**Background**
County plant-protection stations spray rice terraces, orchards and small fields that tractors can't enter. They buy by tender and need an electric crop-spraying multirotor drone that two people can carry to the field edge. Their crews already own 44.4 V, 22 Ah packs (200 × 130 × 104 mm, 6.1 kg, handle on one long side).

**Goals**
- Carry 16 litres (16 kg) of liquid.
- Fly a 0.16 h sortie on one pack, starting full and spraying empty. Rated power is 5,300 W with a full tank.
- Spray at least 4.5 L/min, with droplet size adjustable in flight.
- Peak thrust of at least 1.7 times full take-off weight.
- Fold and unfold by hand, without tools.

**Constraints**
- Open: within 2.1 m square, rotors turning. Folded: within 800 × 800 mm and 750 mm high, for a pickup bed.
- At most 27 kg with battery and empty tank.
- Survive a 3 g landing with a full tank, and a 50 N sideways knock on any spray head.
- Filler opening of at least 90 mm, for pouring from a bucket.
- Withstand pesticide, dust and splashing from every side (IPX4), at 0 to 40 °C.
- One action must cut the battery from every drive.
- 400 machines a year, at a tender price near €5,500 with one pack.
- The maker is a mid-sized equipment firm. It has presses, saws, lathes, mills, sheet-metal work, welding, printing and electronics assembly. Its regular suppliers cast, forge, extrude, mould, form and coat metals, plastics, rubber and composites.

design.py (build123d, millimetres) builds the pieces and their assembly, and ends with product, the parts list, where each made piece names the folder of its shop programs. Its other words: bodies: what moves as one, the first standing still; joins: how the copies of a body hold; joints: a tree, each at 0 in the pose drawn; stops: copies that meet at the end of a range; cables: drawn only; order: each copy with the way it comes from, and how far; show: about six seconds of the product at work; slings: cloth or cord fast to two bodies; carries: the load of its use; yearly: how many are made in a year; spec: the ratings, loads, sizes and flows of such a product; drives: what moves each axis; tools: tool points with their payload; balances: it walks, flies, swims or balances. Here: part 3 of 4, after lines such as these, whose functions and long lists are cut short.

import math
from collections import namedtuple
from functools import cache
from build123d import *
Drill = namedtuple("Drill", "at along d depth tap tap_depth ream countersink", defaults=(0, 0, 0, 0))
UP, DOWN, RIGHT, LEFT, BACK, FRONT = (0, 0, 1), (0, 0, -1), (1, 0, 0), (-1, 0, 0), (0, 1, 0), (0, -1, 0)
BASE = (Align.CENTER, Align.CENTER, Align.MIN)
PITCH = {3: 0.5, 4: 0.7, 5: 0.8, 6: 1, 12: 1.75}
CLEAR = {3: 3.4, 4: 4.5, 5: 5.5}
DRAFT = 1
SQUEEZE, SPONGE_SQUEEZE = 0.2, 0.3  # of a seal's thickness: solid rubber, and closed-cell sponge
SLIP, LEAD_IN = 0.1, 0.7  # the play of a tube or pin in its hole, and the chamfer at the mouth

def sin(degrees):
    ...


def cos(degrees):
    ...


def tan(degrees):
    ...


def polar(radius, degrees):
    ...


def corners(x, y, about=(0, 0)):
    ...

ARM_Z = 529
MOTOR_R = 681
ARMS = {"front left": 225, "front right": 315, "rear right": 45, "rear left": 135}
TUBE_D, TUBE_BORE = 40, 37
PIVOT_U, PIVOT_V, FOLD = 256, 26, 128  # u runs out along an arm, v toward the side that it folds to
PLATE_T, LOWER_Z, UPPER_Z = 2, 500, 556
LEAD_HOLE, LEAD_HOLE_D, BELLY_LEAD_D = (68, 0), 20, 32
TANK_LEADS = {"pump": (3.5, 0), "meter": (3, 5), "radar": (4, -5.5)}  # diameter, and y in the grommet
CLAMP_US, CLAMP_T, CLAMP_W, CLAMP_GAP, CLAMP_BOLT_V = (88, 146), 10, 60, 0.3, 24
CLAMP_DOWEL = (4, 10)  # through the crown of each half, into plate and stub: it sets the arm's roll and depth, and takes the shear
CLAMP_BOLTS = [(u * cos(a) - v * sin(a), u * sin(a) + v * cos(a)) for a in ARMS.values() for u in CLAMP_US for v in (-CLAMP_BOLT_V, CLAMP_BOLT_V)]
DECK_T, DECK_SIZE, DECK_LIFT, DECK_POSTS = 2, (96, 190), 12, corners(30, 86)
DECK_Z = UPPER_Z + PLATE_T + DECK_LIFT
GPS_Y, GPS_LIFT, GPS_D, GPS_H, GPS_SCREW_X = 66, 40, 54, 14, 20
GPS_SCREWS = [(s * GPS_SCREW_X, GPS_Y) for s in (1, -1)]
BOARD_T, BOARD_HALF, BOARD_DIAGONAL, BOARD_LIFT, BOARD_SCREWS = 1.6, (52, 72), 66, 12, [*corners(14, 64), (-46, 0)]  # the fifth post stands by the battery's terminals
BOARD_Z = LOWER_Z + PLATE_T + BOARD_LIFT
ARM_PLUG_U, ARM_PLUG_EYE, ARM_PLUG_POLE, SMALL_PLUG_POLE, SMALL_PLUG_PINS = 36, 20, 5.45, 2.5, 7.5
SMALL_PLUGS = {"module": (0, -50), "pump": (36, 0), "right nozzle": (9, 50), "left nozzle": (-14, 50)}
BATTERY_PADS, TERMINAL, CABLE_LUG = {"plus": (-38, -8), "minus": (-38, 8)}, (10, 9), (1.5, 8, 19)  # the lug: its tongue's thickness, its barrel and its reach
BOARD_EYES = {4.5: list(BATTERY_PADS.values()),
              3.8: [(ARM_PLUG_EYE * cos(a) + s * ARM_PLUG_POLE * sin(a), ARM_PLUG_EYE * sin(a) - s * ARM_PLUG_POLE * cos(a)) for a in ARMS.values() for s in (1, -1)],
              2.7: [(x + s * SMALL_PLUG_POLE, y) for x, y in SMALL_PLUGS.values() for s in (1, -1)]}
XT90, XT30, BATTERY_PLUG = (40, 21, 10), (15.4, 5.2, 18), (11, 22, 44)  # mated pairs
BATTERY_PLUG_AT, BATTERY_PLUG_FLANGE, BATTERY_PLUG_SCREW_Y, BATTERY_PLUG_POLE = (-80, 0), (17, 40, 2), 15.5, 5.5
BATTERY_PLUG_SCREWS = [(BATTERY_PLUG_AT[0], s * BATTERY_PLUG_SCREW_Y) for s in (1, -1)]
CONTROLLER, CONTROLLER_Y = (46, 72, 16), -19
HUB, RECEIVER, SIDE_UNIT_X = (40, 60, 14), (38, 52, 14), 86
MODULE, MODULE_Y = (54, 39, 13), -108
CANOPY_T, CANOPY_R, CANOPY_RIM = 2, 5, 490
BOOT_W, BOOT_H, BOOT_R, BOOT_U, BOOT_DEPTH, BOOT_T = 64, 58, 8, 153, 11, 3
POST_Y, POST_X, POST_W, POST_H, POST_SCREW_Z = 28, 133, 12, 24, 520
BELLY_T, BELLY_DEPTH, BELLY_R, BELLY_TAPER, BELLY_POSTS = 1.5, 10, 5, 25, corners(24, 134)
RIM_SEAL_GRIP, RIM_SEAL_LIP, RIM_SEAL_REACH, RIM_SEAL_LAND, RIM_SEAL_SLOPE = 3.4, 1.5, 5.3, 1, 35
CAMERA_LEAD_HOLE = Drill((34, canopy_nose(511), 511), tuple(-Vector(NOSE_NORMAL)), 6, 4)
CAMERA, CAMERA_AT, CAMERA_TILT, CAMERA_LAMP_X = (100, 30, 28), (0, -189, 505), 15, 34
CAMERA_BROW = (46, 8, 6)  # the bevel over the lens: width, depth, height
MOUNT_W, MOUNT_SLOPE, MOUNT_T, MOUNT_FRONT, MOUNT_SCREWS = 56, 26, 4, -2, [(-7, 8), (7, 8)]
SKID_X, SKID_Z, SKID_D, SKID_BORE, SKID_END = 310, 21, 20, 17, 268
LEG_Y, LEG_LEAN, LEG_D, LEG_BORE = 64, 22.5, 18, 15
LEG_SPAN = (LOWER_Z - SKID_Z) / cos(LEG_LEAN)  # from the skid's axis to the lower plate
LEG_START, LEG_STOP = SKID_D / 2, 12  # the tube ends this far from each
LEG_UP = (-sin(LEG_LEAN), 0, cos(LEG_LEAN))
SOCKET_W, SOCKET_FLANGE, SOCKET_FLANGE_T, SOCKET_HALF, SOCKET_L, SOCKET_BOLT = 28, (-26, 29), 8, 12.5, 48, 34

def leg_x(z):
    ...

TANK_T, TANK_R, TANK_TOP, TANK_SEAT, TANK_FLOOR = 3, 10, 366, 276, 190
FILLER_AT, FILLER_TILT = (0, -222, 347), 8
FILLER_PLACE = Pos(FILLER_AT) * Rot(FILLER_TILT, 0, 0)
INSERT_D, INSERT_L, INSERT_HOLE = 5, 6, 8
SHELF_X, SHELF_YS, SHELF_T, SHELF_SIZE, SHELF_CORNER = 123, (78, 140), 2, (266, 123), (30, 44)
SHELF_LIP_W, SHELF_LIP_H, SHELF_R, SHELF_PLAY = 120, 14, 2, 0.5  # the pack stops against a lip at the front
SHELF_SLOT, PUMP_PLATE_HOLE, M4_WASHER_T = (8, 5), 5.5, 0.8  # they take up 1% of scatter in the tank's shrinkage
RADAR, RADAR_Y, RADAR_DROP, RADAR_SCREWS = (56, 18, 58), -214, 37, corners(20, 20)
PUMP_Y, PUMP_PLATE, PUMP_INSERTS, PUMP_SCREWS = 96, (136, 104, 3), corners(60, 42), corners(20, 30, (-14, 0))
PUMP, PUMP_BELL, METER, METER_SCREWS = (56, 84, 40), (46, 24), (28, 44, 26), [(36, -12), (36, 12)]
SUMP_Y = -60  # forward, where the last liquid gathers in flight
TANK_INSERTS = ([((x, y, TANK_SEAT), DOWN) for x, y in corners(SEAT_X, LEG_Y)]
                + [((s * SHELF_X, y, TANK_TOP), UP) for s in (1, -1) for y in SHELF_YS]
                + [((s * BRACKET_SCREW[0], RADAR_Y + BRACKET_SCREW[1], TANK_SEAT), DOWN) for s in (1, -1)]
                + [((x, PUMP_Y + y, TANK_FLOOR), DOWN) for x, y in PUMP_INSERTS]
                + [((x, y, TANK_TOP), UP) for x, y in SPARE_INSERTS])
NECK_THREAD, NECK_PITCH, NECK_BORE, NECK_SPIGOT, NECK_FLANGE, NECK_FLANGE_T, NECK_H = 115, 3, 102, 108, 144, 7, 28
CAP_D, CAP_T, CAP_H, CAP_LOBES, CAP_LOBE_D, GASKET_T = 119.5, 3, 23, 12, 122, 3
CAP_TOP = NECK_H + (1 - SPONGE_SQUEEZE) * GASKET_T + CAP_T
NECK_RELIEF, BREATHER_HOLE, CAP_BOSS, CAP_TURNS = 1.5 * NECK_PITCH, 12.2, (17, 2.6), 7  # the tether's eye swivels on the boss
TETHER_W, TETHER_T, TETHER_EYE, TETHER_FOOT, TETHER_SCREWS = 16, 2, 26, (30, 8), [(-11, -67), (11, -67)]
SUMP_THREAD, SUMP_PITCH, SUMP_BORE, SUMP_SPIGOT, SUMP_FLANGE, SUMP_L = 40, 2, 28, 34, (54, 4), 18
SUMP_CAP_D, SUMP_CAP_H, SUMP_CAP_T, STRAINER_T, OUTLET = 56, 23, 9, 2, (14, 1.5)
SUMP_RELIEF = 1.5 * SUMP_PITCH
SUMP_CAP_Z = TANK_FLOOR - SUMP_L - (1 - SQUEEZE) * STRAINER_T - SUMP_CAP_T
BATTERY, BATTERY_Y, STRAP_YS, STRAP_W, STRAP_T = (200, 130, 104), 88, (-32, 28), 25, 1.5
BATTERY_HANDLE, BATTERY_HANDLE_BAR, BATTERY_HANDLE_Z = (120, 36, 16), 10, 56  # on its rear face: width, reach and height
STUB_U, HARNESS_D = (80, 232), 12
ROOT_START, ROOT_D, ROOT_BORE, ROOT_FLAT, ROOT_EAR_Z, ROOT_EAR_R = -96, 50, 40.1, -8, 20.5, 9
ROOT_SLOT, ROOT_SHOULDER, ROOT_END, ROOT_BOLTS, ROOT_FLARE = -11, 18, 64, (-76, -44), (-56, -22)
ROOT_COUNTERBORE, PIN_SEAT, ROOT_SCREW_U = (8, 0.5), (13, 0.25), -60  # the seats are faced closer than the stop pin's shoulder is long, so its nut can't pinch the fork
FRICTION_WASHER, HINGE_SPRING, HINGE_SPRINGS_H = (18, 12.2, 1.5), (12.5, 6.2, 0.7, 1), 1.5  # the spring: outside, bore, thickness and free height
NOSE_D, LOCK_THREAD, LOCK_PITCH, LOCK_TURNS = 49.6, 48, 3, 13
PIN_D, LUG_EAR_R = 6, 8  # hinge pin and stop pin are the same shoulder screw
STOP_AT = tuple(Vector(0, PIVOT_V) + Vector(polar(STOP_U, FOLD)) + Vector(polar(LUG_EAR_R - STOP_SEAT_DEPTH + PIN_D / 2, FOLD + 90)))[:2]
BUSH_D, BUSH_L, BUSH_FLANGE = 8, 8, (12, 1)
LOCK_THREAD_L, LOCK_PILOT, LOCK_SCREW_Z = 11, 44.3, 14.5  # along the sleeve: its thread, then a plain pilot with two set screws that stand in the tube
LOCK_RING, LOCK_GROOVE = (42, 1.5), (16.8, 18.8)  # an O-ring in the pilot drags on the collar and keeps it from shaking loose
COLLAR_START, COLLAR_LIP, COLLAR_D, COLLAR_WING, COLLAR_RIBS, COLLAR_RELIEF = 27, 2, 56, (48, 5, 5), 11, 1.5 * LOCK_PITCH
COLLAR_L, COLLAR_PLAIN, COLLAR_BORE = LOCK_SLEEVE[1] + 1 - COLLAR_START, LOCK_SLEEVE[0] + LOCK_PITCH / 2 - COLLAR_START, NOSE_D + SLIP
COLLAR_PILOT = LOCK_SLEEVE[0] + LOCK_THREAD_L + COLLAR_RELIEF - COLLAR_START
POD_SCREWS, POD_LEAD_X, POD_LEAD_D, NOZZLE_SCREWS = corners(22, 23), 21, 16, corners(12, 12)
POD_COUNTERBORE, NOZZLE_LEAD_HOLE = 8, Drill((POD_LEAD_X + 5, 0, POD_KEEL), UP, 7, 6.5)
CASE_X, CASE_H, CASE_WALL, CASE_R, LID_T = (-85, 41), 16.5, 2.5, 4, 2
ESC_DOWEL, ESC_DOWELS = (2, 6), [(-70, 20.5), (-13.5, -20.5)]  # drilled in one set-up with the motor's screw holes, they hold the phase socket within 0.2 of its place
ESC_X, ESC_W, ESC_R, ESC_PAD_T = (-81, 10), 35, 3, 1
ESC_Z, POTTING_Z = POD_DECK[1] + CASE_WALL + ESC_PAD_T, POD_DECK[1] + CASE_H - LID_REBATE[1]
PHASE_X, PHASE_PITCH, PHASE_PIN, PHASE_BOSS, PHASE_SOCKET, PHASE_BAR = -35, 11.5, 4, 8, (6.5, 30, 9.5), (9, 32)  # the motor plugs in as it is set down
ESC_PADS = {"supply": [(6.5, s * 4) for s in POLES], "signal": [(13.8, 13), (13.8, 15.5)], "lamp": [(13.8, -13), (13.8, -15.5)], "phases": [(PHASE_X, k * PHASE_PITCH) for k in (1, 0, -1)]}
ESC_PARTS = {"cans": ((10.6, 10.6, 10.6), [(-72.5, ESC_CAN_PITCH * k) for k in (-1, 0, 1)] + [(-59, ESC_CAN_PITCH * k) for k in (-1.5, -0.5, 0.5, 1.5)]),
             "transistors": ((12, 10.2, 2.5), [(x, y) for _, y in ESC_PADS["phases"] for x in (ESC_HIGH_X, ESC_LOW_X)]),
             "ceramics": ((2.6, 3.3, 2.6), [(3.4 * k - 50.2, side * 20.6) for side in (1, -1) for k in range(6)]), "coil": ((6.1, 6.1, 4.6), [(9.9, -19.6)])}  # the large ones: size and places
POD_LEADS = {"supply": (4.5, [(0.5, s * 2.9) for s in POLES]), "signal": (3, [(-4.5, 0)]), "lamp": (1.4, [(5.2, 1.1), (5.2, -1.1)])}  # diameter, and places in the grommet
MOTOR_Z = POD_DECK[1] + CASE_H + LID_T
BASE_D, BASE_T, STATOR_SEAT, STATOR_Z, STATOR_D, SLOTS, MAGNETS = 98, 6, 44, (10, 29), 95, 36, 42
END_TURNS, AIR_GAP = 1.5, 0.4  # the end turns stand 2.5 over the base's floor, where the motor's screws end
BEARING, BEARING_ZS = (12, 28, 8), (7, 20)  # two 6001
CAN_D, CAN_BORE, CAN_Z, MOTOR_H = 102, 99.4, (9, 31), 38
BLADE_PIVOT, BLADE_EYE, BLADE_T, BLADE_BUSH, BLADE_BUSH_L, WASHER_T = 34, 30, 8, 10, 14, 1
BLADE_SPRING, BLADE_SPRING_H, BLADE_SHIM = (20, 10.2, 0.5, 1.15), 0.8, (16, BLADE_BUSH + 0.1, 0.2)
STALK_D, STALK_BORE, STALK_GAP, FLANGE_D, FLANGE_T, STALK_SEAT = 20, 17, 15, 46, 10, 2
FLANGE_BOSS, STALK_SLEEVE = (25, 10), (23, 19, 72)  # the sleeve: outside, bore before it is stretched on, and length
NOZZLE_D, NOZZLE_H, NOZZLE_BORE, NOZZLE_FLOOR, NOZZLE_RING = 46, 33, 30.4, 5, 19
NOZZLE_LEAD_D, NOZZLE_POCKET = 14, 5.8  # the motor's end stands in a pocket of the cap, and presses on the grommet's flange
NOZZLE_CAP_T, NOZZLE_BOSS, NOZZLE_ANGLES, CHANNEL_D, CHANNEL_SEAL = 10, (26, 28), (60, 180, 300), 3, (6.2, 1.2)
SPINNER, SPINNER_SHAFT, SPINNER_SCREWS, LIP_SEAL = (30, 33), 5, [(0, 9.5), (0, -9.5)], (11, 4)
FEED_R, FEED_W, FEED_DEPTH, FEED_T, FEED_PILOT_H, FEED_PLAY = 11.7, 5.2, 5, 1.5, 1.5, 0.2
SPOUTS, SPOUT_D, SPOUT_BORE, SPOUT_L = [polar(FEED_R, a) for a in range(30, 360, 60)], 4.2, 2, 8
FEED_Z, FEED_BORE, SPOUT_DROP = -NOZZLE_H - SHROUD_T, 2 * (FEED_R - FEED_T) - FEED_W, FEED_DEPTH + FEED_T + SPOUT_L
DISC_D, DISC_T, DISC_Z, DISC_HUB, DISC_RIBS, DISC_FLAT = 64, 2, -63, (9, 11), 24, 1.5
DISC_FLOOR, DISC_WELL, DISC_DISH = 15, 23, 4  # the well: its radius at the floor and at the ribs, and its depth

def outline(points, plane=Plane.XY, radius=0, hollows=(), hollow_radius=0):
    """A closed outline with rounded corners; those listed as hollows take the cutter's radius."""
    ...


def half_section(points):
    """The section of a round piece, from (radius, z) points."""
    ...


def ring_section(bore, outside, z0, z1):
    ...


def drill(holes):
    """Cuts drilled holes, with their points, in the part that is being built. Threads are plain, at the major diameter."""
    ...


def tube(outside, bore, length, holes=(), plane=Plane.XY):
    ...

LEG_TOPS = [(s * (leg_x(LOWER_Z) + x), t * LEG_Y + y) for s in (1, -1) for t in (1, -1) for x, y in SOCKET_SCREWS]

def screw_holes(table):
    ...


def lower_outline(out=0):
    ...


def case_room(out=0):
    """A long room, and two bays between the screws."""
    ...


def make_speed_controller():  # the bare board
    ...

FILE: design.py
@cache
def gallery(wall, spout):
    """A drafted ring under z = 0, with a leg out to the channel and a spout at each place: the feed ring's room, or with a wall its outside."""
    half, deep = FEED_W / 2 + wall, FEED_DEPTH + wall
    lean = deep * tan(DRAFT)
    with BuildPart() as ring:
        revolve(half_section([(FEED_R - half, 0), (FEED_R + half, 0), (FEED_R + half - lean, -deep), (FEED_R - half + lean, -deep)]), Axis.Z)
        with BuildSketch(), Locations((NOZZLE_RING - FEED_W / 2, 0)):
            SlotCenterToCenter(FEED_W, 2 * half)
        extrude(amount=-deep, taper=DRAFT)
        with Locations(*[(x, y, -SPOUT_DROP) for x, y in SPOUTS]):
            Cone(spout / 2, spout / 2 + (SPOUT_DROP - deep) * tan(DRAFT), SPOUT_DROP - deep, align=BASE)
    return ring.part


@cache
def make_feed_ring():
    with BuildPart() as ring:
        add(gallery(FEED_T, SPOUT_D))
        add(gallery(0, SPOUT_BORE), mode=Mode.SUBTRACT)
    return ring.part


def flatted(d):
    with BuildSketch() as section:
        Circle(d / 2)
        with Locations((DISC_FLAT + (d - 4) / 2, 0)):
            Rectangle(d, d, align=(Align.MIN, Align.CENTER), mode=Mode.SUBTRACT)
    return section.sketch


DISC_UNDERSIDE = [(0, 0), (DISC_FLOOR, 0), (DISC_WELL, DISC_DISH), (DISC_D / 2, DISC_DISH)]


@cache
def make_spray_disc():
    with BuildPart() as disc:
        revolve(half_section(DISC_UNDERSIDE + [(r, z + DISC_T) for r, z in DISC_UNDERSIDE[::-1]]), Axis.Z)
        Cone(DISC_HUB[0] / 2, DISC_HUB[0] / 2 - 0.3, DISC_HUB[1], align=BASE)
        with BuildSketch(Plane.XY.offset(DISC_DISH + DISC_T)):
            with PolarLocations((DISC_WELL + DISC_D / 2 - 1) / 2, DISC_RIBS):
                Rectangle(DISC_D / 2 - 1 - DISC_WELL, 1.2)
        extrude(amount=1.6)
        extrude(flatted(4.05), DISC_HUB[1], taper=-0.6, mode=Mode.SUBTRACT)
    return disc.part


# ================================================================ bought parts
# Head diameter, head height, socket across flats.
HEADS = {"ISO4762": {3: (5.5, 3, 2.5), 4: (7, 4, 3), 5: (8.5, 5, 4)}, "ISO7380": {3: (5.7, 1.65, 2), 4: (7.6, 2.2, 2.5), 5: (9.5, 2.75, 3)},
         "ISO10642": {3: (6.7, 1.86, 2)}, "TAPPING": {2.2: (4.2, 1.8, 1.2)}}
NUTS = {"ISO10511": {3: (5.5, 2.4, 4), 4: (7, 3.2, 5), 5: (8, 4.7, 6.2)}, "ISO4035": {6: (10, 3.2, 3.2), 12: (18, 6, 6)}}  # across flats, hexagon, height
WASHERS = {"ISO7089": {4: (4.3, 9, M4_WASHER_T)}}  # bore, outside, thickness


def round_part(points):
    with BuildPart() as part:
        revolve(half_section(points), Axis.Z)
    return part.part


def hex_socket(across, top, depth):
    with BuildSketch(Plane.XY.offset(top)) as socket:
        RegularPolygon(across / 2, 6, major_radius=False)
    extrude(socket.sketch, -depth, mode=Mode.SUBTRACT)


@cache
def standard(name):
    """A screw, nut, washer, dowel, insert or O-ring by its name in the standard."""
    family, size = name.split()
    d, length = (float(v) for v in (size.lstrip("M") + "x0").split("x")[:2])
    with BuildPart() as part:
        if family in NUTS:
            across, hexagon, height = NUTS[family][d]
            with BuildSketch():
                RegularPolygon(across / 2, 6, major_radius=False)
            extrude(amount=hexagon)
            Cylinder(across * 0.46, height, align=BASE)
            Cylinder(d / 2, height, align=BASE, mode=Mode.SUBTRACT)
        elif family in HEADS:
            head, high, across = HEADS[family][d]
            r = head / 2
            crown = {"ISO4762": [(d / 2, 0), (r, 0), (r, 0.9 * high), (r - 0.1 * high, high), (0, high)], "ISO10642": [(d / 2, -high), (r, 0), (0, 0)]}.get(
                family, [(d / 2, 0), (r, 0), (r, 0.2 * high), (0.8 * r, 0.65 * high), (0.45 * r, high), (0, high)])
            tip = [(0.3, -length), (d / 2, 0.8 * d - length)] if family == "TAPPING" else [(0.38 * d, -length), (d / 2, 0.12 * d - length)]
            revolve(half_section([(0, -length), *tip, *crown]), Axis.Z)
            hex_socket(across, crown[-1][1], high / 2)
        elif family in WASHERS:
            bore, outside, thick = WASHERS[family][d]
            revolve(ring_section(bore, outside, 0, thick), Axis.Z)
        elif family == "ISO2338":
            Cylinder(d / 2, length, align=BASE)
            chamfer(part.edges().filter_by(GeomType.CIRCLE), d / 10)
        elif family == "ISO4026":
            revolve(half_section([(0, -length), (0.38 * d, -length), (d / 2, 0.12 * d - length), (d / 2, 0), (0, 0)]), Axis.Z)
            hex_socket(d / 2, 0, 0.4 * d)
        elif family == "INSERT":
            revolve(ring_section(d, d + 1, -length, 0), Axis.Z)
        else:
            Torus((d + length) / 2, length / 2)
    return part.part


def disc_spring(outside, bore, thick, free):
    """Unloaded, with its outer edge on z = 0."""
    return round_part([(outside / 2, 0), (outside / 2, thick), (bore / 2, free), (bore / 2, free - thick)])


def block(size, radius, holes=(), edge=1.5):
    with BuildPart() as part:
        with BuildSketch():
            RectangleRounded(*size[:2], radius)
        extrude(amount=size[2])
        if edge:
            chamfer(part.edges().group_by(Axis.Z)[-1], min(radius / 2, edge))
        drill(holes)
    return part.part


def blind_threads(points, z, way, size=3, depth=6):
    return [Drill((x, y, z), way, size, depth) for x, y in points]


def threads_of(holes):
    return [{"male": False, "d": h.d, "pitch": PITCH[h.d], "from": h.at, "to": tuple(Vector(h.at) + Vector(h.along) * h.depth)} for h in holes]


def thread(male, d, pitch, z0, z1):
    return [{"male": male, "d": d, "pitch": pitch, "from": (0, 0, z0), "to": (0, 0, z1)}]


@cache
def standoff(length, stud=0):
    with BuildPart() as part:
        with BuildSketch():
            RegularPolygon(2.75, 6, major_radius=False)
            Circle(1.5, mode=Mode.SUBTRACT)
        extrude(amount=length)
        if stud:
            with Locations((0, 0, length / 2)):
                Cylinder(1.5, length / 2 + stud, align=BASE)
    return part.part


@cache
def stator():
    low, high = STATOR_Z
    with BuildPart() as part:
        with BuildSketch(Plane.XY.offset(low)):
            Circle(STATOR_D / 2)
            with PolarLocations(STATOR_D / 2, SLOTS, start_angle=180 / SLOTS):
                Rectangle(5, 1.6, mode=Mode.SUBTRACT)
            Circle(STATOR_SEAT / 2, mode=Mode.SUBTRACT)
        extrude(amount=high - low)
        with BuildSketch(Plane.XY.offset(low - END_TURNS)):
            with PolarLocations(STATOR_D / 2 - 9.5, SLOTS):
                Rectangle(12, 4.6)
        extrude(amount=high - low + 2 * END_TURNS)
    return part.part


@cache
def magnet_ring():
    with BuildPart() as part:
        with BuildSketch(Plane.XY.offset(STATOR_Z[0])):
            Circle(CAN_BORE / 2 - 0.04)
            Circle(STATOR_D / 2 + AIR_GAP, mode=Mode.SUBTRACT)
            with PolarLocations(STATOR_D / 2, MAGNETS):
                Rectangle(3.4, 1, mode=Mode.SUBTRACT)
        extrude(amount=STATOR_Z[1] - STATOR_Z[0])
    return part.part


CAMERA_THREADS = blind_threads(MOUNT_SCREWS, CAMERA[2] / 2, DOWN)
CAMERA_WINDOWS = [(-CAMERA_LAMP_X, 17), (CAMERA_LAMP_X, 17), (0, 12)]


def camera():
    with BuildPart() as part:
        with BuildSketch(Plane.XZ):
            RectangleRounded(CAMERA[0], CAMERA[2], 11)
        extrude(amount=CAMERA[1] / 2, both=True)
        chamfer(part.edges().group_by(Axis.Y)[0], 2.5)
        with BuildSketch(Plane.XZ.offset(CAMERA[1] / 2)):
            for x, d in CAMERA_WINDOWS:
                with Locations((x, 0)):
                    Circle(d / 2)
        extrude(amount=-3, mode=Mode.SUBTRACT)
        (wide, deep, high), front, top = CAMERA_BROW, -CAMERA[1] / 2, CAMERA[2] / 2
        extrude(outline([(front, top - high), (front + deep, top), (front, top)], Plane.YZ), wide / 2, both=True, mode=Mode.SUBTRACT)
        drill(CAMERA_THREADS)
    return part.part


def window(d):
    return round_part([(0, 0), (d / 2, 0), (d / 2, 2.5), (d / 4, 3.6), (0, 4)])


AERIAL_OUT, AERIAL_L = 35, 88

def aerial():
    """Along z from the canopy's side; its whip hangs toward x."""
    with BuildPart() as part:
        revolve(half_section([(0, -8), (3, -8), (3, 0), (5.5, 0), (5.5, 6), (4.5, 7), (4.5, 10), (5.5, 11), (5.5, 24), (4, 25), (4, AERIAL_OUT), (0, AERIAL_OUT)]), Axis.Z)
        whip = [(-7, 0), (-7, 4.5), (-5, 5.5), (32, 5.5), (38, 4), (AERIAL_L - 2, 3.2), (AERIAL_L, 2), (AERIAL_L, 0)]
        revolve(outline(whip, Plane.XY.offset(AERIAL_OUT)), Axis((0, 0, AERIAL_OUT), RIGHT))
    return part.part


RADAR_THREADS = blind_threads(RADAR_SCREWS, 0, UP)
GPS_HOLES = [Drill((x, 0, 0), UP, CLEAR[3], GPS_H) for x, _ in GPS_SCREWS]
PUMP_X = PUMP_SCREWS[0][0] / 2 + PUMP_SCREWS[1][0] / 2
PUMP_THREADS = blind_threads([(x - PUMP_X, y) for x, y in PUMP_SCREWS], 0, DOWN, depth=7)
METER_X = METER_SCREWS[0][0]
METER_THREADS = blind_threads([(0, y) for _, y in METER_SCREWS], 0, DOWN, depth=7)
PORT_DROP, PORT_L, PUMP_MOTOR_Y = 15, 12, -14


def with_ports(size, threads, bores):
    """A housing that hangs under z = 0, with a push-in socket at each end."""
    with BuildPart() as part:
        with BuildSketch():
            RectangleRounded(*size[:2], 6)
        extrude(amount=-size[2])
        for side, d in zip((-1, 1), bores):
            with Locations((0, side * (size[1] + PORT_L) / 2, -PORT_DROP)):
                Cylinder(d / 2 + 2, PORT_L, rotation=(90, 0, 0))
        drill(threads)
    return part.part


def pump():
    with BuildPart() as part:
        add(with_ports(PUMP, PUMP_THREADS, (12, 8)))
        with Locations((0, PUMP_MOTOR_Y, -PUMP[2] - PUMP_BELL[1] + 3)):
            Cylinder(PUMP_BELL[0] / 2 - 3, PUMP_BELL[1] - 3, align=BASE)
            Cylinder(3, 4)
    return part.part


def pump_bell():
    r, h = PUMP_BELL[0] / 2, PUMP_BELL[1]
    return round_part([(0, 0), (r - 2, 0), (r, 2), (r, h - 0.5), (r - 2.95, h - 0.5), (r - 2.95, 2.9), (3.03, 2.9), (3.03, 0.95), (0, 0.95)])


def push_in(plane, d, length):
    """The socket of a push-in fitting with its release collar, in the part that is being built."""
    r = d / 2 + 3
    section = outline([(0, 0), (r - 1, 0), (r, 3), (r, length - 4), (r - 1.5, length - 4), (r - 1.5, length - 2), (r, length - 2), (r, length), (0, length)], Plane(plane.origin, plane.x_dir, -plane.y_dir))
    revolve(section, Axis(plane.origin, plane.z_dir))


ELBOW_DROP, ELBOW_L, TEE_ARM, UNION_HALF = 17, 26, 21, 18


def sump_elbow():
    with BuildPart() as part:
        revolve(half_section([(0, -ELBOW_DROP - 9), (9.5, -ELBOW_DROP - 9), (9.5, 0), (OUTLET[0] / 2, 0), (OUTLET[0] / 2, 8), (0, 8)]), Axis.Z)
        push_in(Plane((0, 0, -ELBOW_DROP), z_dir=BACK), 11, ELBOW_L)
        drill([Drill((0, 0, 8), DOWN, 9, ELBOW_DROP + 10), Drill((0, ELBOW_L, -ELBOW_DROP), FRONT, 8.5, ELBOW_L)])
    return part.part


def fitting(*sockets):
    with BuildPart() as part:
        for way, d, length in sockets:
            push_in(Plane((0, 0, 0), z_dir=way), d, length)
    return part.part


def hose_barb():
    barbs = [p for k in range(3) for p in ((2, 6 + 4 * k), (2.4, 6 + 4 * k), (2, 10 + 4 * k))][:-1]
    with BuildPart() as part:
        revolve(half_section([(1.25, -4.5), (2.5, -4.5), (2.5, 0), (2, 4), *dict.fromkeys(barbs), (2, 18), (1.25, 18)]), Axis.Z)
        with BuildSketch():
            RegularPolygon(4, 6, major_radius=False)
            Circle(1.25, mode=Mode.SUBTRACT)
        extrude(amount=4)
    return part.part


HOSE_D, TIE_US, TIE_W, HOSE_TEE_D, HOSE_TEE_UP = 8, (425, 465), 4.8, 14, 208
HOSE_DROP = (TUBE_D + HOSE_D) / 2 + 0.2


def cable_tie(tube_d, held_d, apart):
    """Drawn closed round a tube and what lies beside it toward x."""
    with BuildPart() as part:
        for grow, mode in ((1, Mode.ADD), (0, Mode.SUBTRACT)):
            big, small = tube_d / 2 + grow, held_d / 2 + grow
            angle = math.degrees(math.asin((big - small) / apart))
            with BuildSketch():
                Circle(big)
                with Locations((apart, 0)):
                    Circle(small)
                add(outline([polar(big, angle - 90), Vector(polar(small, angle - 90)) + Vector(apart, 0), Vector(polar(small, 90 - angle)) + Vector(apart, 0), polar(big, 90 - angle)]))
            extrude(amount=TIE_W, mode=mode)
    return part.part


def pierced(shape, leads):
    """A grommet with a hole for each lead, given as (diameter, x, y). The holes are drawn as the leads stretch them."""
    with BuildPart() as part:
        add(shape)
        for d, x, y in leads:
            with Locations((x, y)):
                Cylinder(d / 2, 30, mode=Mode.SUBTRACT)
    return part.part


def grommet(hole, panel, leads):
    """A flange on the panel's outer face, which is z = 0, and a tapered lip that snaps out behind it."""
    r = hole / 2
    return pierced(round_part([(0, 1.5), (r + 2, 1.5), (r + 2, 0), (r, 0), (r, -panel), (r + 1, -panel), (r - 0.3, -panel - 2), (0, -panel - 2)]), leads)


def bung(hole, length, tight, leads):
    """A flange under z = 0, and a plug that is so much a side too large for its hole."""
    r = hole / 2
    return pierced(round_part([(0, -1), (r + 1.5, -1), (r + 1.5, 0), (r + tight, 0), (r + tight, length - 1), (r - 0.5, length), (0, length)]), leads)


def edge_seal():
    """Round the lower plate, whose underside is z = 0. The lower lip is snipped away at the leg sockets."""
    bulb, high = lower_outline(RIM_SEAL_REACH), PLATE_T + 2 * RIM_SEAL_LIP
    with BuildPart() as part:
        extrude(Plane.XY.offset(-RIM_SEAL_LIP) * bulb, RIM_SEAL_LAND, dir=UP)
        extrude(Plane.XY.offset(RIM_SEAL_LAND - RIM_SEAL_LIP) * bulb, high - RIM_SEAL_LAND, dir=UP, taper=RIM_SEAL_SLOPE)
        extrude(lower_outline(), PLATE_T, dir=UP, mode=Mode.SUBTRACT)
        extrude(lower_outline(-RIM_SEAL_GRIP), high, both=True, mode=Mode.SUBTRACT)
        with Locations(*corners(leg_x(LOWER_Z), LEG_Y)):
            Box(2 * SOCKET_FLANGE[1] + 0.4, SOCKET_W + 0.4, RIM_SEAL_LIP, align=(Align.CENTER, Align.CENTER, Align.MAX), mode=Mode.SUBTRACT)
    return part.part


def battery_plug():
    with BuildPart() as part:
        with BuildSketch():
            RectangleRounded(*BATTERY_PLUG_FLANGE[:2], 4)
            screw_holes({CLEAR[3]: [(0, y) for _, y in BATTERY_PLUG_SCREWS]})
        extrude(amount=BATTERY_PLUG_FLANGE[2])
        with BuildSketch():
            RectangleRounded(*BATTERY_PLUG[:2], 4)
        extrude(amount=-BATTERY_PLUG[2])
    return part.part


TERMINAL_THREADS = blind_threads([(0, 0)], TERMINAL[1], DOWN, 5, 7.5)


def board_terminal():
    (d, high), pin = TERMINAL, max(BOARD_EYES) - SLIP
    with BuildPart() as part:
        revolve(half_section([(0, -3), (pin / 2, -3), (pin / 2, 0), (d / 2, 0), (d / 2, high), (0, high)]), Axis.Z)
        drill(TERMINAL_THREADS)
    return part.part


def cable_lug():  # its barrel toward -x
    thick, barrel, reach = CABLE_LUG
    with BuildPart() as part:
        with BuildSketch():
            Circle(TERMINAL[0] / 2)
            Rectangle(reach / 2, barrel / 2, align=(Align.MAX, Align.CENTER))
            Circle(CLEAR[5] / 2, mode=Mode.SUBTRACT)
        extrude(amount=thick)
        with Locations((-reach, 0, barrel / 2)):
            Cylinder(barrel / 2, reach - TERMINAL[0] / 2 - 1.5, rotation=(0, 90, 0), align=BASE)
    return part.part


PHASE_YS = [(0, y) for _, y in ESC_PADS["phases"]]
PHASE_PIN_L = MOTOR_Z - ESC_Z - BOARD_T - 2.5  # under the motor's base


def phase_plug():
    with BuildPart() as part:
        with BuildSketch():
            SlotOverall(*PHASE_BAR[::-1], rotation=90)
        extrude(amount=-LID_T)
        with Locations(*PHASE_YS):
            Cylinder(PHASE_BOSS / 2 - 0.03, BASE_T, align=BASE)
            Cylinder(PHASE_PIN / 2, PHASE_PIN_L, align=(Align.CENTER, Align.CENTER, Align.MAX))
    return part.part


def phase_socket():
    return block(PHASE_SOCKET, 2, [Drill((x, y, PHASE_SOCKET[2]), DOWN, PHASE_PIN, 7.5, countersink=PHASE_PIN + 1) for x, y in PHASE_YS], edge=0)


def potting():  # the board's small parts are left out of it
    floor, top = ESC_Z - ESC_PAD_T, ESC_Z + BOARD_T
    with BuildPart() as part:
        extrude(Plane.XY.offset(floor) * case_room(), POTTING_Z - floor)
        add([Pos(0, 0, ESC_Z) * make_speed_controller(), Pos(sum(ESC_X) / 2, 0, floor) * shapes["Thermal pad"], Pos(PHASE_X, 0, top) * block(PHASE_SOCKET, 2, edge=0)], mode=Mode.SUBTRACT)
        for size, points in ESC_PARTS.values():
            with Locations(*[(x, y, top) for x, y in points]):
                Box(*size, align=BASE, mode=Mode.SUBTRACT)
        with Locations(*[(x, y, floor) for x, y in ESC_DOWELS]):
            Cylinder((ESC_DOWEL[0] + SLIP) / 2, ESC_DOWEL[1] - CASE_WALL, align=BASE, mode=Mode.SUBTRACT)
        with Locations((POD_LEAD_X, 0, floor)):
            Cylinder(POD_LEAD_D / 2 + 1.5, 2, mode=Mode.SUBTRACT)
            for d, points in POD_LEADS.values():
                with Locations(*points):
                    Cylinder(d / 2, 2 * CASE_H, mode=Mode.SUBTRACT)
    return part.part


def battery_pack():
    with BuildPart() as part:
        add(block(BATTERY, 5))
        chamfer(part.edges().group_by(Axis.Z)[0], SHELF_R)
        (wide, reach, high), bar = BATTERY_HANDLE, BATTERY_HANDLE_BAR
        with BuildSketch(Plane.XY.offset(BATTERY_HANDLE_Z)), Locations((0, BATTERY[1] / 2)):
            RectangleRounded(wide, 2 * reach, 1.5 * bar)
            RectangleRounded(wide - 2 * bar, 2 * (reach - bar), bar / 2, mode=Mode.SUBTRACT)
        extrude(amount=high)
    return part.part


def battery_strap():
    high = BATTERY[2] + SHELF_T
    with BuildPart() as part:
        with BuildSketch(Plane.XZ):
            with Locations((0, high / 2)):
                RectangleRounded(BATTERY[0] + 2 * STRAP_T, high + 2 * STRAP_T, STRAP_T)
                Rectangle(BATTERY[0], high, mode=Mode.SUBTRACT)
        extrude(amount=STRAP_W / 2, both=True)
        with Locations((BATTERY[0] / 2 + STRAP_T, 0, 0.7 * high)):  # the buckle
            Box(3, STRAP_W + 6, 12, align=(Align.MIN, Align.CENTER, Align.CENTER))
    return part.part


SPINNER_Z = NOZZLE_FLOOR - NOZZLE_H
SPINNER_THREADS = blind_threads(SPINNER_SCREWS, SPINNER_Z, UP, depth=4)


def nozzle_motor():
    with BuildPart() as part:
        revolve(ring_section(SPINNER_SHAFT + 0.06, SPINNER[0], SPINNER_Z, SPINNER_Z + SPINNER[1]), Axis.Z)
        drill(SPINNER_THREADS)
    return part.part


def nozzle_shaft():
    shoulder = DISC_Z + DISC_HUB[1]
    with BuildPart() as part:
        revolve(half_section([(0, shoulder), (SPINNER_SHAFT / 2, shoulder), (SPINNER_SHAFT / 2, SPINNER_Z + SPINNER[1]), (0, SPINNER_Z + SPINNER[1])]), Axis.Z)
        extrude(Plane.XY.offset(DISC_Z) * flatted(4), DISC_HUB[1])
        with Locations((0, 0, DISC_Z - 6)):
            Cylinder(1.5, 6, align=BASE)
    return part.part


def hinge_pin():
    with BuildPart() as part:
        revolve(half_section([(0, -9.5), (2.5, -9.5), (2.5, 0), (PIN_D / 2 - 0.015, 0), (PIN_D / 2 - 0.015, ROOT_D), (5, ROOT_D), (5, ROOT_D + 4.1), (4.6, ROOT_D + 4.5), (0, ROOT_D + 4.5)]), Axis.Z)
        hex_socket(3, ROOT_D + 4.5, 2.4)
    return part.part


def hinge_bush():
    flange, t = BUSH_FLANGE
    return round_part([(PIN_D / 2, t - BUSH_L), (BUSH_D / 2 - 0.3, t - BUSH_L), (BUSH_D / 2 + 0.02, t - BUSH_L + 0.5), (BUSH_D / 2 + 0.02, 0), (flange / 2, 0), (flange / 2, t), (PIN_D / 2, t)])


# ================================================================ the list of pieces
pieces, shapes, places, bodies, joins, joints, stops, drives, cables = {}, {}, {}, {"frame": []}, [], [], [], [], []
ALU, BLACK, BRIGHT, CARBON = "aluminium 6061-T6", "#17181a paint", "aluminium", "#1d1e21 plastic"


def made(name, material, finish, **more):
    pieces[name] = {"folder": name.lower().replace(" ", "_"), "material": material, "finish": finish, **more}


def bought(name, sold_as, shape, material, finish, grams, **more):
    pieces[name] = {"bought": sold_as, "material": material, "finish": finish, "grams": grams, **more}
    shapes[name] = shape


def stock(name, size):
    pieces[name] = {"bought": size, "finish": "black rubber" if "ORING" in size else "brass" if "INSERT" in size else "stainless steel"}
    shapes[name] = standard(size)


for name in ("Lower plate", "Upper plate", "Leg"):
    made(name, "aluminium 7075-T6", CARBON)
made("Deck", "phenolic laminate", CARBON)
for name in ("Arm stub", "Arm tube", "Skid", "Stalk"):
    made(name, ALU, CARBON)
for name in ("Arm clamp", "Canopy post", "Camera mount", "Leg socket", "Tank clamp", "Hinge root", "Hinge lug"):
    made(name, ALU, BLACK)
for name, finish in {"Battery plate": BRIGHT, "Pump plate": BLACK, "Radar bracket": BLACK}.items():
    made(name, "aluminium 5052-H32", finish)
for name in ("Pod clamp", "Controller case", "Controller lid", "Motor base", "Motor bell", "Hub plate", "Hub cap", "Stalk flange", "Nozzle body"):
    made(name, ALU, BRIGHT)
for name in ("Canopy", "Belly"):
    made(name, "ASA", "#ff8a1e plastic")
for name in ("Skid tee", "Blade CCW", "Blade CW"):
    made(name, "PA6-GF30", "#222326 plastic")
made("Lock sleeve", ALU, BLACK, threads=thread(True, LOCK_THREAD, LOCK_PITCH, 0, LOCK_THREAD_L + LOCK_PITCH / 2))
made("Lock collar", "PA6-GF30", "#222326 plastic", threads=thread(False, LOCK_THREAD, LOCK_PITCH, COLLAR_PLAIN, COLLAR_PILOT - COLLAR_RELIEF))
made("Arm boot", "rubber EPDM", "black rubber")
made("Skid sleeve", "foam", "#1b1b1d plastic")
made("Tank", "HDPE", "#eef0f4 plastic")
made("Filler neck", "HDPE", "#eef0f4 plastic", threads=thread(True, NECK_THREAD, NECK_PITCH, NECK_FLANGE_T + NECK_RELIEF, NECK_H))
made("Filler cap", "PP", "black plastic", threads=thread(False, NECK_THREAD, NECK_PITCH, -CAP_H, -CAP_T - NECK_RELIEF))
for name in ("Cap gasket", "Lid gasket"):  # closed-cell EPDM sponge
    made(name, "foam", "black rubber")
made("Tether", "rubber EPDM", "black rubber")
made("Sump boss", "HDPE", "#eef0f4 plastic", threads=thread(True, SUMP_THREAD, SUMP_PITCH, -SUMP_L, -SUMP_FLANGE[1] - SUMP_RELIEF))
made("Sump cap", "acetal (POM)", "white plastic", threads=thread(False, SUMP_THREAD, SUMP_PITCH, SUMP_CAP_T + SUMP_RELIEF, SUMP_CAP_H) + thread(False, *OUTLET, 0, SUMP_CAP_T))
made("Motor can", "mild steel S235", "blackened steel")
made("Motor shaft", "stainless steel 303", "stainless steel")
made("Lamp lens", "PC", "clear")
made("Lamp board", "FR4", "white plastic")
made("Speed controller", "FR4", "green plastic")
made("Power board", "FR4", "black plastic")
made("Nozzle cap", ALU, BLACK)
for name in ("Nozzle shroud", "Feed ring"):
    made(name, "PP", "black plastic")
made("Spray disc", "acetal (POM)", "black plastic")

# Screws in tapped metal and in inserts go in with medium thread-locker; through bolts have nylon-insert nuts.
for name, size in {
        "Clamp bolt": "ISO4762 M4x65", "Root bolt": "ISO7380 M4x6", "Leg bolt": "ISO4762 M4x35", "Tee bolt": "ISO4762 M4x30", "Socket screw": "ISO7380 M4x10",
        "Pinch screw": "ISO4762 M4x20", "Tank screw": "ISO4762 M4x12", "Panel screw": "ISO7380 M4x8", "Motor screw": "ISO4762 M4x30", "Hub screw": "ISO4762 M4x16",
        "Shaft screw": "ISO7380 M4x10", "Blade bolt": "ISO4762 M5x25", "Plate screw": "ISO7380 M3x8", "Tube screw": "ISO7380 M3x6", "Pod screw": "ISO4762 M3x12",
        "Nozzle screw": "ISO4762 M3x16", "Flange screw": "ISO4762 M3x16", "Pump screw": "ISO10642 M3x8", "Small tapping screw": "TAPPING 2.2x6.5",
        "M3 locknut": "ISO10511 M3", "M4 locknut": "ISO10511 M4", "M5 locknut": "ISO10511 M5", "Aerial nut": "ISO4035 M6", "Breather nut": "ISO4035 M12",
        "Compass screw": "ISO4762 M3x20", "Terminal screw": "ISO7380 M5x8", "Sleeve screw": "ISO4026 M3x3", "Collar screw": "TAPPING 2.2x4.5",
        "M4 washer": "ISO7089 M4", "Spinner screw": "ISO10642 M3x8", "Clamp dowel": "ISO2338 {}x{}".format(*CLAMP_DOWEL), "Board dowel": "ISO2338 {}x{}".format(*ESC_DOWEL),
        "Tank insert": f"INSERT M4x{INSERT_L}", "Channel seal": "ORING 3x1.5", "Collar ring": "ORING {}x{}".format(*LOCK_RING)}.items():
    stock(name, size)
for name in ("Motor screw", "Pod screw"):
    pieces[name]["finish"] = "blackened stainless steel"

for name, (bore, outside) in {"Bearing inner": (BEARING[0], 17.1), "Bearing outer": (17.2, BEARING[1])}.items():
    pieces[name], shapes[name] = {"bought": "BEARING 6001"}, tube(outside, bore, BEARING[2])
for name, length in {"Board standoff": BOARD_LIFT, "Deck standoff": DECK_LIFT, "Belly standoff": BELLY_DEPTH, "Compass standoff": GPS_LIFT}.items():
    bought(name, f"brass hex pillar, {length} long, tapped M3 right through", standoff(length), "brass", "brass", length / 6, threads=thread(False, 3, PITCH[3], 0, length))
POD_BUNG = (NOZZLE_LEAD_HOLE.d, 3.5, 0.35)
for name, (d, length, tight, leads) in {"Lead grommet": (POD_LEAD_D, 5, 0.8, [(d, *p) for d, points in POD_LEADS.values() for p in points]), "Stub grommet": (TUBE_BORE, 5, 1, [(HARNESS_D, 0, 0)]),
                                        "Nozzle grommet": (NOZZLE_LEAD_D, NOZZLE_CAP_T - NOZZLE_POCKET, 0.55, [(3, 0, 0)]), "Stalk grommet": (STALK_BORE, 6, 0.85, [(3, 0, 0)]),
                                        "Pod grommet": (*POD_BUNG, [(3, 0, 0)])}.items():
    bought(name, f"slit rubber sealing grommet for a {d} hole, tight on cable of " + ", ".join(str(lead[0]) for lead in leads), bung(d, length, tight, leads), "rubber EPDM", "black rubber", max(1, d // 6))
for name, (d, panel, leads) in {"Plate grommet": (LEAD_HOLE_D, PLATE_T, [(d, 0, y) for d, y in TANK_LEADS.values()]), "Camera grommet": (CAMERA_LEAD_HOLE.d, CANOPY_T, [(3, 0, 0)])}.items():
    bought(name, f"slit push-in rubber grommet for a {d} hole, panel {panel}, tight on cable of " + ", ".join(str(lead[0]) for lead in leads), grommet(d, panel, leads), "rubber EPDM", "black rubber", d / 10)
bought("Pod plug", f"blind rubber sealing plug for a {NOZZLE_LEAD_HOLE.d} hole", bung(*POD_BUNG, []), "rubber EPDM", "black rubber", 0.3)
bought("Canopy gasket", "closed-cell EPDM sponge edge seal, U-channel for 2 mm sheet with a side bulb, cut to length", edge_seal(), "foam", "black rubber", 16)
bought("Stalk sleeve", "EPDM sleeving 19 x 23, cut to length", tube(*STALK_SLEEVE), "rubber EPDM", "black rubber", 11)
MOTOR = "frameless outrunner motor 9519, 36 slots, 42 magnets, 100 KV, 44.4 V, 4.4 N m, 80 A peak"
SPINNER_NAME = "brushless motor 30 x 33 with driver and PWM input, potted to IP67, 48 V 95 W, 14000 rpm"
PHASE_PLUG = "three-pole blind-mate connector with 4 mm gold bullets, pitch 11.5, 60 A, 100 A peak"
PUMP_NAME = "brushless motor with driver and diaphragm pump head, 48 V 50 W, 5 L/min, 5 bar"
CAMERA_NAME = "flight camera with two LED lamps, 12 V 6 W"
bought("Stator", MOTOR, stator(), "electrical steel and copper", "copper", 660)
bought("Magnet ring", MOTOR, magnet_ring(), "neodymium", "nickel", 75)
bought("Thermal pad", "self-adhesive silicone thermal pad 1 mm, 3 W/mK, cut to size", block((ESC_X[1] - ESC_X[0], ESC_W, ESC_PAD_T), ESC_R, edge=0), "silicone", "grey plastic", 8)
bought("Potting", "silicone potting resin, two-part, 0.8 W/mK", potting(), "silicone", "dark grey plastic", 46)
bought("Phase plug", PHASE_PLUG + ", plug", phase_plug(), "nylon and brass", "black plastic", 6)
bought("Phase socket", PHASE_PLUG + ", board socket", phase_socket(), "nylon and brass", "black plastic", 5)
bought("Shaft washer", "large washer M4, 4.3 x 16 x 1.5, stainless", tube(16, 4.3, 1.5), "stainless steel", "stainless steel", 2)
SPACER_Z = BEARING_ZS[0] + BEARING[2]
bought("Bearing spacer", "spacer sleeve 12.1 x 16 x 5, ground steel", tube(16, BEARING[0] + 0.1, BEARING_ZS[1] - SPACER_Z), "steel", "ground steel", 3.4)
bought("Blade bush", "spacer sleeve 5.3 x 10 x 14, ground stainless", tube(BLADE_BUSH, 5.3, BLADE_BUSH_L), "stainless steel", "stainless steel", 6)
bought("Blade washer", "nylon washer M10, 10.5 x 26 x 1", tube(26, 10.5, WASHER_T), "nylon", "white plastic", 0.5)
bought("Blade shim", "shim ring 10 x 16 x 0.2, stainless, DIN 988", tube(*BLADE_SHIM), "stainless steel", "stainless steel", 0.2)
bought("Blade spring", "disc spring DIN 2093 C, 20 x 10.2 x 0.5, 254 N, stainless", disc_spring(*BLADE_SPRING), "stainless spring steel", "stainless steel", 0.9, flexible=True)
bought("Hinge spring", "disc spring DIN 2093 A, 12.5 x 6.2 x 0.7, 660 N, stainless", disc_spring(*HINGE_SPRING), "stainless spring steel", "stainless steel", 0.5, flexible=True)
bought("Friction washer", "friction washer 12.2 x 18 x 1.5, ground fabric phenolic", tube(*FRICTION_WASHER), "phenolic laminate", "#2a2420 plastic", 0.3)
for name in ("Hinge pin", "Stop pin"):
    bought(name, "shoulder screw 6 x 50, M5, ISO 7379, 12.9, zinc flake", hinge_pin(), "alloy steel 12.9", "zinc steel", 15, threads=thread(True, 5, PITCH[5], 0, -9.5))
bought("Hinge bush", "flanged plain bush 6 x 8 x 8, flange 12, plastic", hinge_bush(), "filled pa6 with solid lubricant", "dark grey plastic", 0.35)
bought("Stalk spacer", f"aluminium hex pillar M3, {STALK_GAP} long, male and female", standoff(STALK_GAP, 5), "aluminium", BLACK, 1,
       threads=thread(False, 3, PITCH[3], 0, STALK_GAP / 2) + thread(True, 3, PITCH[3], STALK_GAP, STALK_GAP + 5))
bought("Arm plug", "XT90PW keyed plug and board socket, 45 A, 90 A peak", block(XT90, 1), "nylon", "yellow plastic", 15)
bought("Small plug", "XT30 (2+2) keyed plug and board socket, 15 A, with two signal pins", block(XT30, 1), "nylon", "yellow plastic", 3)
bought("Battery plug", "anti-spark keyed plug and sealed panel socket with leads, two poles, 150 A, 350 A peak", battery_plug(), "nylon", "red plastic", 44)
bought("Board terminal", "solder-in screw terminal M5, tinned brass, 150 A", board_terminal(), "brass", "brass", 5, threads=threads_of(TERMINAL_THREADS))
bought("Cable lug", "crimp ring lug M5 for 8 AWG", cable_lug(), "copper", "copper", 4)
bought("Battery", "lithium pack 12S 22 Ah 44.4 V, 25 C, with handle, fuse, protection, balancer and thermistor", battery_pack(), "lithium polymer", "#c9cacd plastic", 6100)
bought("Battery strap", "rubber-faced hook-and-loop strap 25 x 850 with cinch buckle", battery_strap(), "fabric", "black plastic", 26, flexible=True)
bought("Flight controller", "spray flight controller with gyroscopes, barometer, 8 PWM outputs, 5 V flow meter input, CAN, and pack voltage input with low-voltage return and landing, 5 V 3 W",
       block(CONTROLLER, 4), "aluminium", "dark grey paint", 87)
bought("Bus hub", "CAN bus hub, 12 V 1 W", block(HUB, 4), "ABS", "black plastic", 45)
bought("Receiver", "radio receiver and video link, 12 V 4 W", block(RECEIVER, 4), "aluminium", "black paint", 50)
bought("Power module", "power module, 60 V in, 5 V 3 A and 12 V 3 A out, fused, with pack voltage sensing", block(MODULE, 4), "aluminium", "black paint", 41)
bought("Compass", "satellite receiver with compass, 5 V 0.5 W", block((GPS_D, GPS_D, GPS_H), GPS_D / 2 - 1, GPS_HOLES), "ABS", "white plastic", 45)
bought("Aerial", "2.4 GHz whip aerial with bulkhead elbow", aerial(), "TPE", "black plastic", 14, threads=thread(True, 6, PITCH[6], 0, -8))
bought("Camera", CAMERA_NAME, camera(), "aluminium", BLACK, 105, threads=threads_of(CAMERA_THREADS))
bought("Camera lamp", CAMERA_NAME, window(CAMERA_WINDOWS[0][1]), "PC", "#f1efdc plastic", 2)
bought("Camera lens", CAMERA_NAME, window(CAMERA_WINDOWS[2][1]), "glass", "#30343c plastic", 2)
bought("Radar", "24 GHz obstacle radar, 12 V 2 W", block((RADAR[0], RADAR[2], RADAR[1]), 4, RADAR_THREADS), "PC", "#8d8d90 plastic", 90, threads=threads_of(RADAR_THREADS))
bought("Pump", PUMP_NAME, pump(), "PA6-GF30", "black plastic", 330, threads=threads_of(PUMP_THREADS))
bought("Pump rotor", PUMP_NAME, pump_bell(), "steel", BLACK, 60)
bought("Flow meter", "turbine flow meter, 0.3 to 6 L/min, 5 V", with_ports(METER, METER_THREADS, (8, 8)), "acetal", "white plastic", 40, threads=threads_of(METER_THREADS))
bought("Strainer", "strainer 50 mesh with EPDM rim, 36 x 30", round_part([(12, 0), (17.8, 0), (17.8, STRAINER_T), (13, STRAINER_T), (12, 30), (11, 30)]), "rubber EPDM", "stainless steel", 5)
bought("Sump elbow", "swivelling push-in elbow M14 x 1.5, 12 mm tube, with sealing ring", sump_elbow(), "acetal", "black plastic", 22, threads=thread(True, *OUTLET, 0, 8))
bought("Hose tee", "push-in tee, 8 mm tube", fitting((UP, 8, TEE_ARM), (DOWN, 8, TEE_ARM), (BACK, 7.6, TEE_ARM)), "acetal", "#2b35b8 plastic", 12)
bought("Hose union", "push-in reducing union with anti-drip valve, 8 to 6 mm tube", fitting((UP, 8, UNION_HALF), (DOWN, 6, UNION_HALF)), "acetal", "#2b35b8 plastic", 7)
bought("Hose barb", "hose barb fitting M5 with sealing ring, hose 4 mm, straight, stainless", hose_barb(), "stainless steel", "stainless steel", 3.2, threads=thread(True, 5, PITCH[5], 0, -4.5))
for name, sizes in {"Hose tie": (TUBE_D, HOSE_D, HOSE_DROP), "Tee tie": (LEG_D, HOSE_TEE_D, (LEG_D + HOSE_TEE_D) / 2)}.items():
    bought(name, "cable tie 4.8 x 200, nylon", cable_tie(*sizes), "nylon", "black plastic", 1, flexible=True)
bought("Stalk tie", "cable tie 4.8 x 200, nylon", tube(STALK_SLEEVE[0] + 2, STALK_SLEEVE[0], TIE_W), "nylon", "black plastic", 0.5, flexible=True)
bought("Breather", "one-way air inlet valve M12 with umbrella and sealing ring, bore 7, 20 L/min at 10 mbar",  # the umbrella is left out
       round_part([(3.5, -13), (6, -13), (6, 0), (12, 0), (12, 1.5), (10, 3), (3.5, 3)]), "PP", "black plastic", 3, threads=thread(True, 12, PITCH[12], 0, -13))
bought("Nozzle motor", SPINNER_NAME, nozzle_motor(), "steel", "dark grey paint", 92, threads=threads_of(SPINNER_THREADS))
bought("Nozzle shaft", SPINNER_NAME, nozzle_shaft(), "stainless steel", "stainless steel", 9, threads=thread(True, 3, PITCH[3], DISC_Z, DISC_Z - 6))
bought("Lip seal", "rotary shaft seal 5 x 11 x 4, FKM", tube(LIP_SEAL[0] + 0.2, SPINNER_SHAFT, LIP_SEAL[1]), "rubber FKM", "black rubber", 0.5)


# ================================================================ placing and order of assembly
def at(x, y, z, up=UP, toward=None):
    return Location(Plane(origin=(x, y, z), x_dir=toward, z_dir=up))


def over(points, z, up=UP):
    return [at(x, y, z, up) for x, y in points]


def heading(place, way=UP):
    return (place * Pos(way)).position - place.position


def mouth(hole, lift=0):
    """Where a screw's head bears over a hole."""
    return at(*(Vector(hole.at) - Vector(hole.along) * lift), -Vector(hole.along))


def place(name, spots, on=Location(), body="frame"):
    """Adds copies of a piece and gives their names."""
    names = []
    for spot in spots if isinstance(spots, list) else [spots]:
        places.setdefault(name, []).append(on * spot)
        names.append(f"{name}-{len(places[name])}")
    bodies.setdefault(body, []).extend(names)
    return names


def where(copy):
    name, _, number = copy.rpartition("-")
    return places[name][int(number) - 1]


def put(steps, names, travel, way=UP, **more):
    """Steps that bring these copies in along one of their own axes; those that come the same way share a step."""
    ways = {}
    for copy in names:
        ways.setdefault(tuple(round(v, 5) for v in heading(where(copy), way)), []).append(copy)
    steps.extend({"put": group, "from": way, "travel": travel, **more} for way, group in ways.items())
    return names


def fit(steps, name, spots, travel, way=UP, on=Location(), body="frame", **more):
    return put(steps, place(name, spots, on, body), travel, way, **more)


def start(name, spot, on=Location(), body="frame"):
    """The first step of a group, and its copy."""
    names = place(name, spot, on, body)
    return [{"put": names}], names[0]


def bring(steps, name, group, way, travel):
    steps.extend([{"group": name, "steps": group}, {"put": ["@" + name], "from": tuple(way), "travel": travel}])


def join(how, names, other):
    joins.extend([name, other, how] for name in names)


def hinge(name, on, moves, frame, **more):
    joints.append({"name": name, "type": "hinge", "on": on, "moves": moves, "at": tuple(frame.position), "axis": tuple(heading(frame)), **more})


ARM_PLACES = [Pos(0, 0, ARM_Z) * Rot(0, 0, angle) for angle in ARMS.values()]
POD_PLACES = [arm * Pos(MOTOR_R, 0, 0) for arm in ARM_PLACES]
LEG_PLACES = [Pos(0, t * LEG_Y, 0) * Rot(0, 0, turn) for turn in (0, 180) for t in (-1, 1)]
LEG_FOOT = at(SKID_X, 0, SKID_Z, LEG_UP, (cos(LEG_LEAN), 0, sin(LEG_LEAN)))
LOWER_TOP, UPPER_TOP, DECK_TOP, BOARD_TOP = LOWER_Z + PLATE_T, UPPER_Z + PLATE_T, DECK_Z + DECK_T, BOARD_Z + BOARD_T

# ---- centre frame
order, lower = start("Lower plate", Pos(0, 0, LOWER_Z))
rim_seal = place("Canopy gasket", Pos(0, 0, LOWER_Z))  # pushed on along the edge, off its coil
order.append({"put": rim_seal, "in_place": "wound"})
join("glue", rim_seal, lower)
fit(order, "Leg socket", [leg * Pos(leg_x(LOWER_Z), 0, LOWER_Z) for leg in LEG_PLACES], 20, DOWN)
fit(order, "Socket screw", over(LEG_TOPS, LOWER_TOP), 15)
POST_PLACES = [Pos(x, y, LOWER_TOP) * Rot(0, 0, 180 * (x < 0)) for x, y in corners(POST_X, POST_Y)]
fit(order, "Canopy post", POST_PLACES, 20)
fit(order, "Plate screw", over(corners(POST_X, POST_Y), LOWER_Z, DOWN), 12)
fit(order, "Belly standoff", over(BELLY_POSTS, LOWER_Z, DOWN), 10)
fit(order, "Tube screw", over(BELLY_POSTS, LOWER_TOP), 12)
fit(order, "Board standoff", over(BOARD_SCREWS, LOWER_TOP), 10)
fit(order, "Plate screw", over(BOARD_SCREWS, LOWER_Z, DOWN), 12)
join("snap", fit(order, "Plate grommet", Pos(*LEAD_HOLE, LOWER_TOP), 10), lower)
fit(order, "Battery plug", Pos(*BATTERY_PLUG_AT, LOWER_TOP), 50)
fit(order, "Pod screw", over(BATTERY_PLUG_SCREWS, LOWER_TOP + BATTERY_PLUG_FLANGE[2]), 15)
fit(order, "M3 locknut", over(BATTERY_PLUG_SCREWS, LOWER_Z, DOWN), 12)
CLAMP_PLACES = [arm * Pos(u, 0, 0) for arm in ARM_PLACES for u in CLAMP_US]


def fit_clamps(spots, way):
    halves = fit(order, "Arm clamp", spots, 30, way)
    dowels = fit(order, "Clamp dowel", [p * Pos(0, 0, (TUBE_BORE + SLIP) / 2) for p in spots], 15, way)
    joins.extend([dowel, half, "press"] for dowel, half in zip(dowels, halves))

fit_clamps([p * Rot(180, 0, 0) for p in CLAMP_PLACES], DOWN)
SEAT_Z = ROOT_D / 2 - PIN_SEAT[1]
roots, stop_pins = [], []
for side, arm in zip(ARMS, ARM_PLACES):
    pivot = arm * Pos(PIVOT_U, 0, 0)
    group, root = start("Hinge root", pivot)
    stop_pins += fit(group, "Stop pin", Pos(*STOP_AT, SEAT_Z - ROOT_D), 65, on=pivot)
    fit(group, "M5 locknut", at(*STOP_AT, SEAT_Z - ROOT_D, DOWN), 15, on=pivot)
    stub = fit(group, "Arm stub", Pos(STUB_U[0], 0, 0), 80, LEFT, arm)
    fit(group, "Root bolt", [at(u, 0, s * (ROOT_D / 2 - ROOT_COUNTERBORE[1]), (0, 0, s)) for u in ROOT_BOLTS for s in (1, -1)], 12, on=pivot)
    fit(group, "Tube screw", at(ROOT_SCREW_U, ROOT_D / 2, 0, BACK), 10, on=pivot)
    fit(group, "Arm boot", at(BOOT_U, 0, 0, RIGHT, BACK), 95, DOWN, arm)
    join("press", fit(group, "Stub grommet", at(STUB_U[0], 0, 0, RIGHT, BACK), 12, DOWN, arm), stub[0])
    join("glue", stub, root)
    bring(order, side + " root", group, UP, 60)
    roots.append(root)
fit_clamps(CLAMP_PLACES, UP)
group, upper = start("Upper plate", Pos(0, 0, UPPER_Z))
fit(group, "Deck standoff", over(DECK_POSTS, UPPER_TOP), 10)
fit(group, "Plate screw", over(DECK_POSTS, UPPER_Z, DOWN), 12)
bring(order, "upper plate", group, UP, 30)
fit(order, "Clamp bolt", over(CLAMP_BOLTS, UPPER_TOP), 70)
fit(order, "M4 locknut", over(CLAMP_BOLTS, LOWER_Z, DOWN), 12)
group, board = start("Power board", Pos(0, 0, BOARD_Z))
# Plug and socket are drawn as one, mated, and only the socket is soldered
join("solder", fit(group, "Arm plug", [Rot(0, 0, angle) * Pos(ARM_PLUG_U, 0, BOARD_TOP) for angle in ARMS.values()], 10), board)
join("solder", fit(group, "Small plug", [Pos(x + SMALL_PLUG_POLE, y, BOARD_TOP) for x, y in SMALL_PLUGS.values()], 10), board)
join("solder", fit(group, "Board terminal", over(BATTERY_PADS.values(), BOARD_TOP), 10), board)
bring(order, "power board", group, UP, 60)
fit(order, "Tube screw", over(BOARD_SCREWS, BOARD_TOP), 10)
fit(order, "Cable lug", [Pos(*p, BOARD_TOP + TERMINAL[1]) for p in BATTERY_PADS.values()], 10)
fit(order, "Terminal screw", over(BATTERY_PADS.values(), BOARD_TOP + TERMINAL[1] + CABLE_LUG[0]), 12)
# These three units and the flight controller sit on double-sided foam tape, and peel off
module = place("Power module", Pos(0, MODULE_Y, LOWER_TOP))
order.append({"put": module, "path": [(0, 0, 6), (0, -90, 0)]})
join("glue", module, lower)
join("glue", fit(order, "Bus hub", Pos(-SIDE_UNIT_X, 0, UPPER_TOP), 20) + fit(order, "Receiver", Pos(SIDE_UNIT_X, 0, UPPER_TOP), 20), upper)

# ---- legs and belly
legs = fit(order, "Leg", [leg * LEG_FOOT * Pos(0, 0, LEG_START) for leg in LEG_PLACES], 50, DOWN)
INWARD = [1, -1, -1, 1]  # toward the middle of each leg's own side, along its y
for leg, way in zip(LEG_PLACES, INWARD):
    bolt = leg * LEG_FOOT * Pos(0, 0, LEG_SPAN - SOCKET_BOLT)
    fit(order, "Leg bolt", at(0, -way * SOCKET_W / 2, 0, (0, -way, 0)), 40, on=bolt)
    fit(order, "M4 locknut", at(0, way * SOCKET_W / 2, 0, (0, way, 0)), 12, on=bolt)
fit(order, "Belly", at(0, 0, LOWER_Z, DOWN, RIGHT), 60)
fit(order, "Tube screw", over(BELLY_POSTS, LOWER_Z - BELLY_DEPTH - BELLY_T, DOWN), 12)

# ---- tank
group, tank = start("Tank", Location())
join("press", fit(group, "Tank insert", [at(*p, out) for p, out in TANK_INSERTS], 10), tank)  # knurled, and melted in with a hot tip
join("weld", fit(group, "Filler neck", FILLER_PLACE, 30) + fit(group, "Sump boss", Pos(0, SUMP_Y, TANK_FLOOR), 20, DOWN), tank)  # spin welded
unit, filler_cap = start("Filler cap", Pos(0, 0, CAP_TOP), FILLER_PLACE, "filler cap")
join("snap", fit(unit, "Cap gasket", Pos(0, 0, CAP_TOP - CAP_T - GASKET_T), 25, DOWN, FILLER_PLACE, "filler cap"), filler_cap)
tether = fit(unit, "Tether", FILLER_PLACE, 35)[0]
fit(unit, "Breather", Pos(0, 0, CAP_TOP + CAP_BOSS[1]), 15, on=FILLER_PLACE, body="filler cap")
fit(unit, "Breather nut", at(0, 0, CAP_TOP - CAP_T, DOWN), 25, on=FILLER_PLACE, body="filler cap")
bring(group, "cap", unit, heading(FILLER_PLACE), 30)
# The tether's bow straightens as the cap rises off its thread, and then keeps it at hand.
joints.append({"name": "filler cap", "type": "screw", "on": "frame", "moves": "filler cap", "at": FILLER_AT, "axis": tuple(heading(FILLER_PLACE)),
               "pitch": NECK_PITCH, "range": [0, 360 * CAP_TURNS], "comes_out": True})
fit(group, "Small tapping screw", over(TETHER_SCREWS, NECK_FLANGE_T + TETHER_T), 10, on=FILLER_PLACE)
fit(group, "Strainer", Pos(0, SUMP_Y, SUMP_CAP_Z + SUMP_CAP_T - SQUEEZE * STRAINER_T / 2), 35, DOWN)
fit(group, "Sump cap", Pos(0, SUMP_Y, SUMP_CAP_Z), 25, DOWN)
fit(group, "Sump elbow", Pos(0, SUMP_Y, SUMP_CAP_Z), 15, DOWN)
fit(group, "Battery plate", Pos(0, BATTERY_Y, TANK_TOP), 10)
SHELF_SCREWS = [(s * SHELF_X, y) for s in (1, -1) for y in SHELF_YS]
fit(group, "M4 washer", over(SHELF_SCREWS, TANK_TOP + SHELF_T), 10)
fit(group, "Panel screw", over(SHELF_SCREWS, TANK_TOP + SHELF_T + M4_WASHER_T), 12)
PUMP_PLACE = Pos(0, PUMP_Y, TANK_FLOOR - PUMP_PLATE[2])
PUMP_AXIS = PUMP_PLACE * Pos(PUMP_X, PUMP_MOTOR_Y, -PUMP[2] - PUMP_BELL[1])
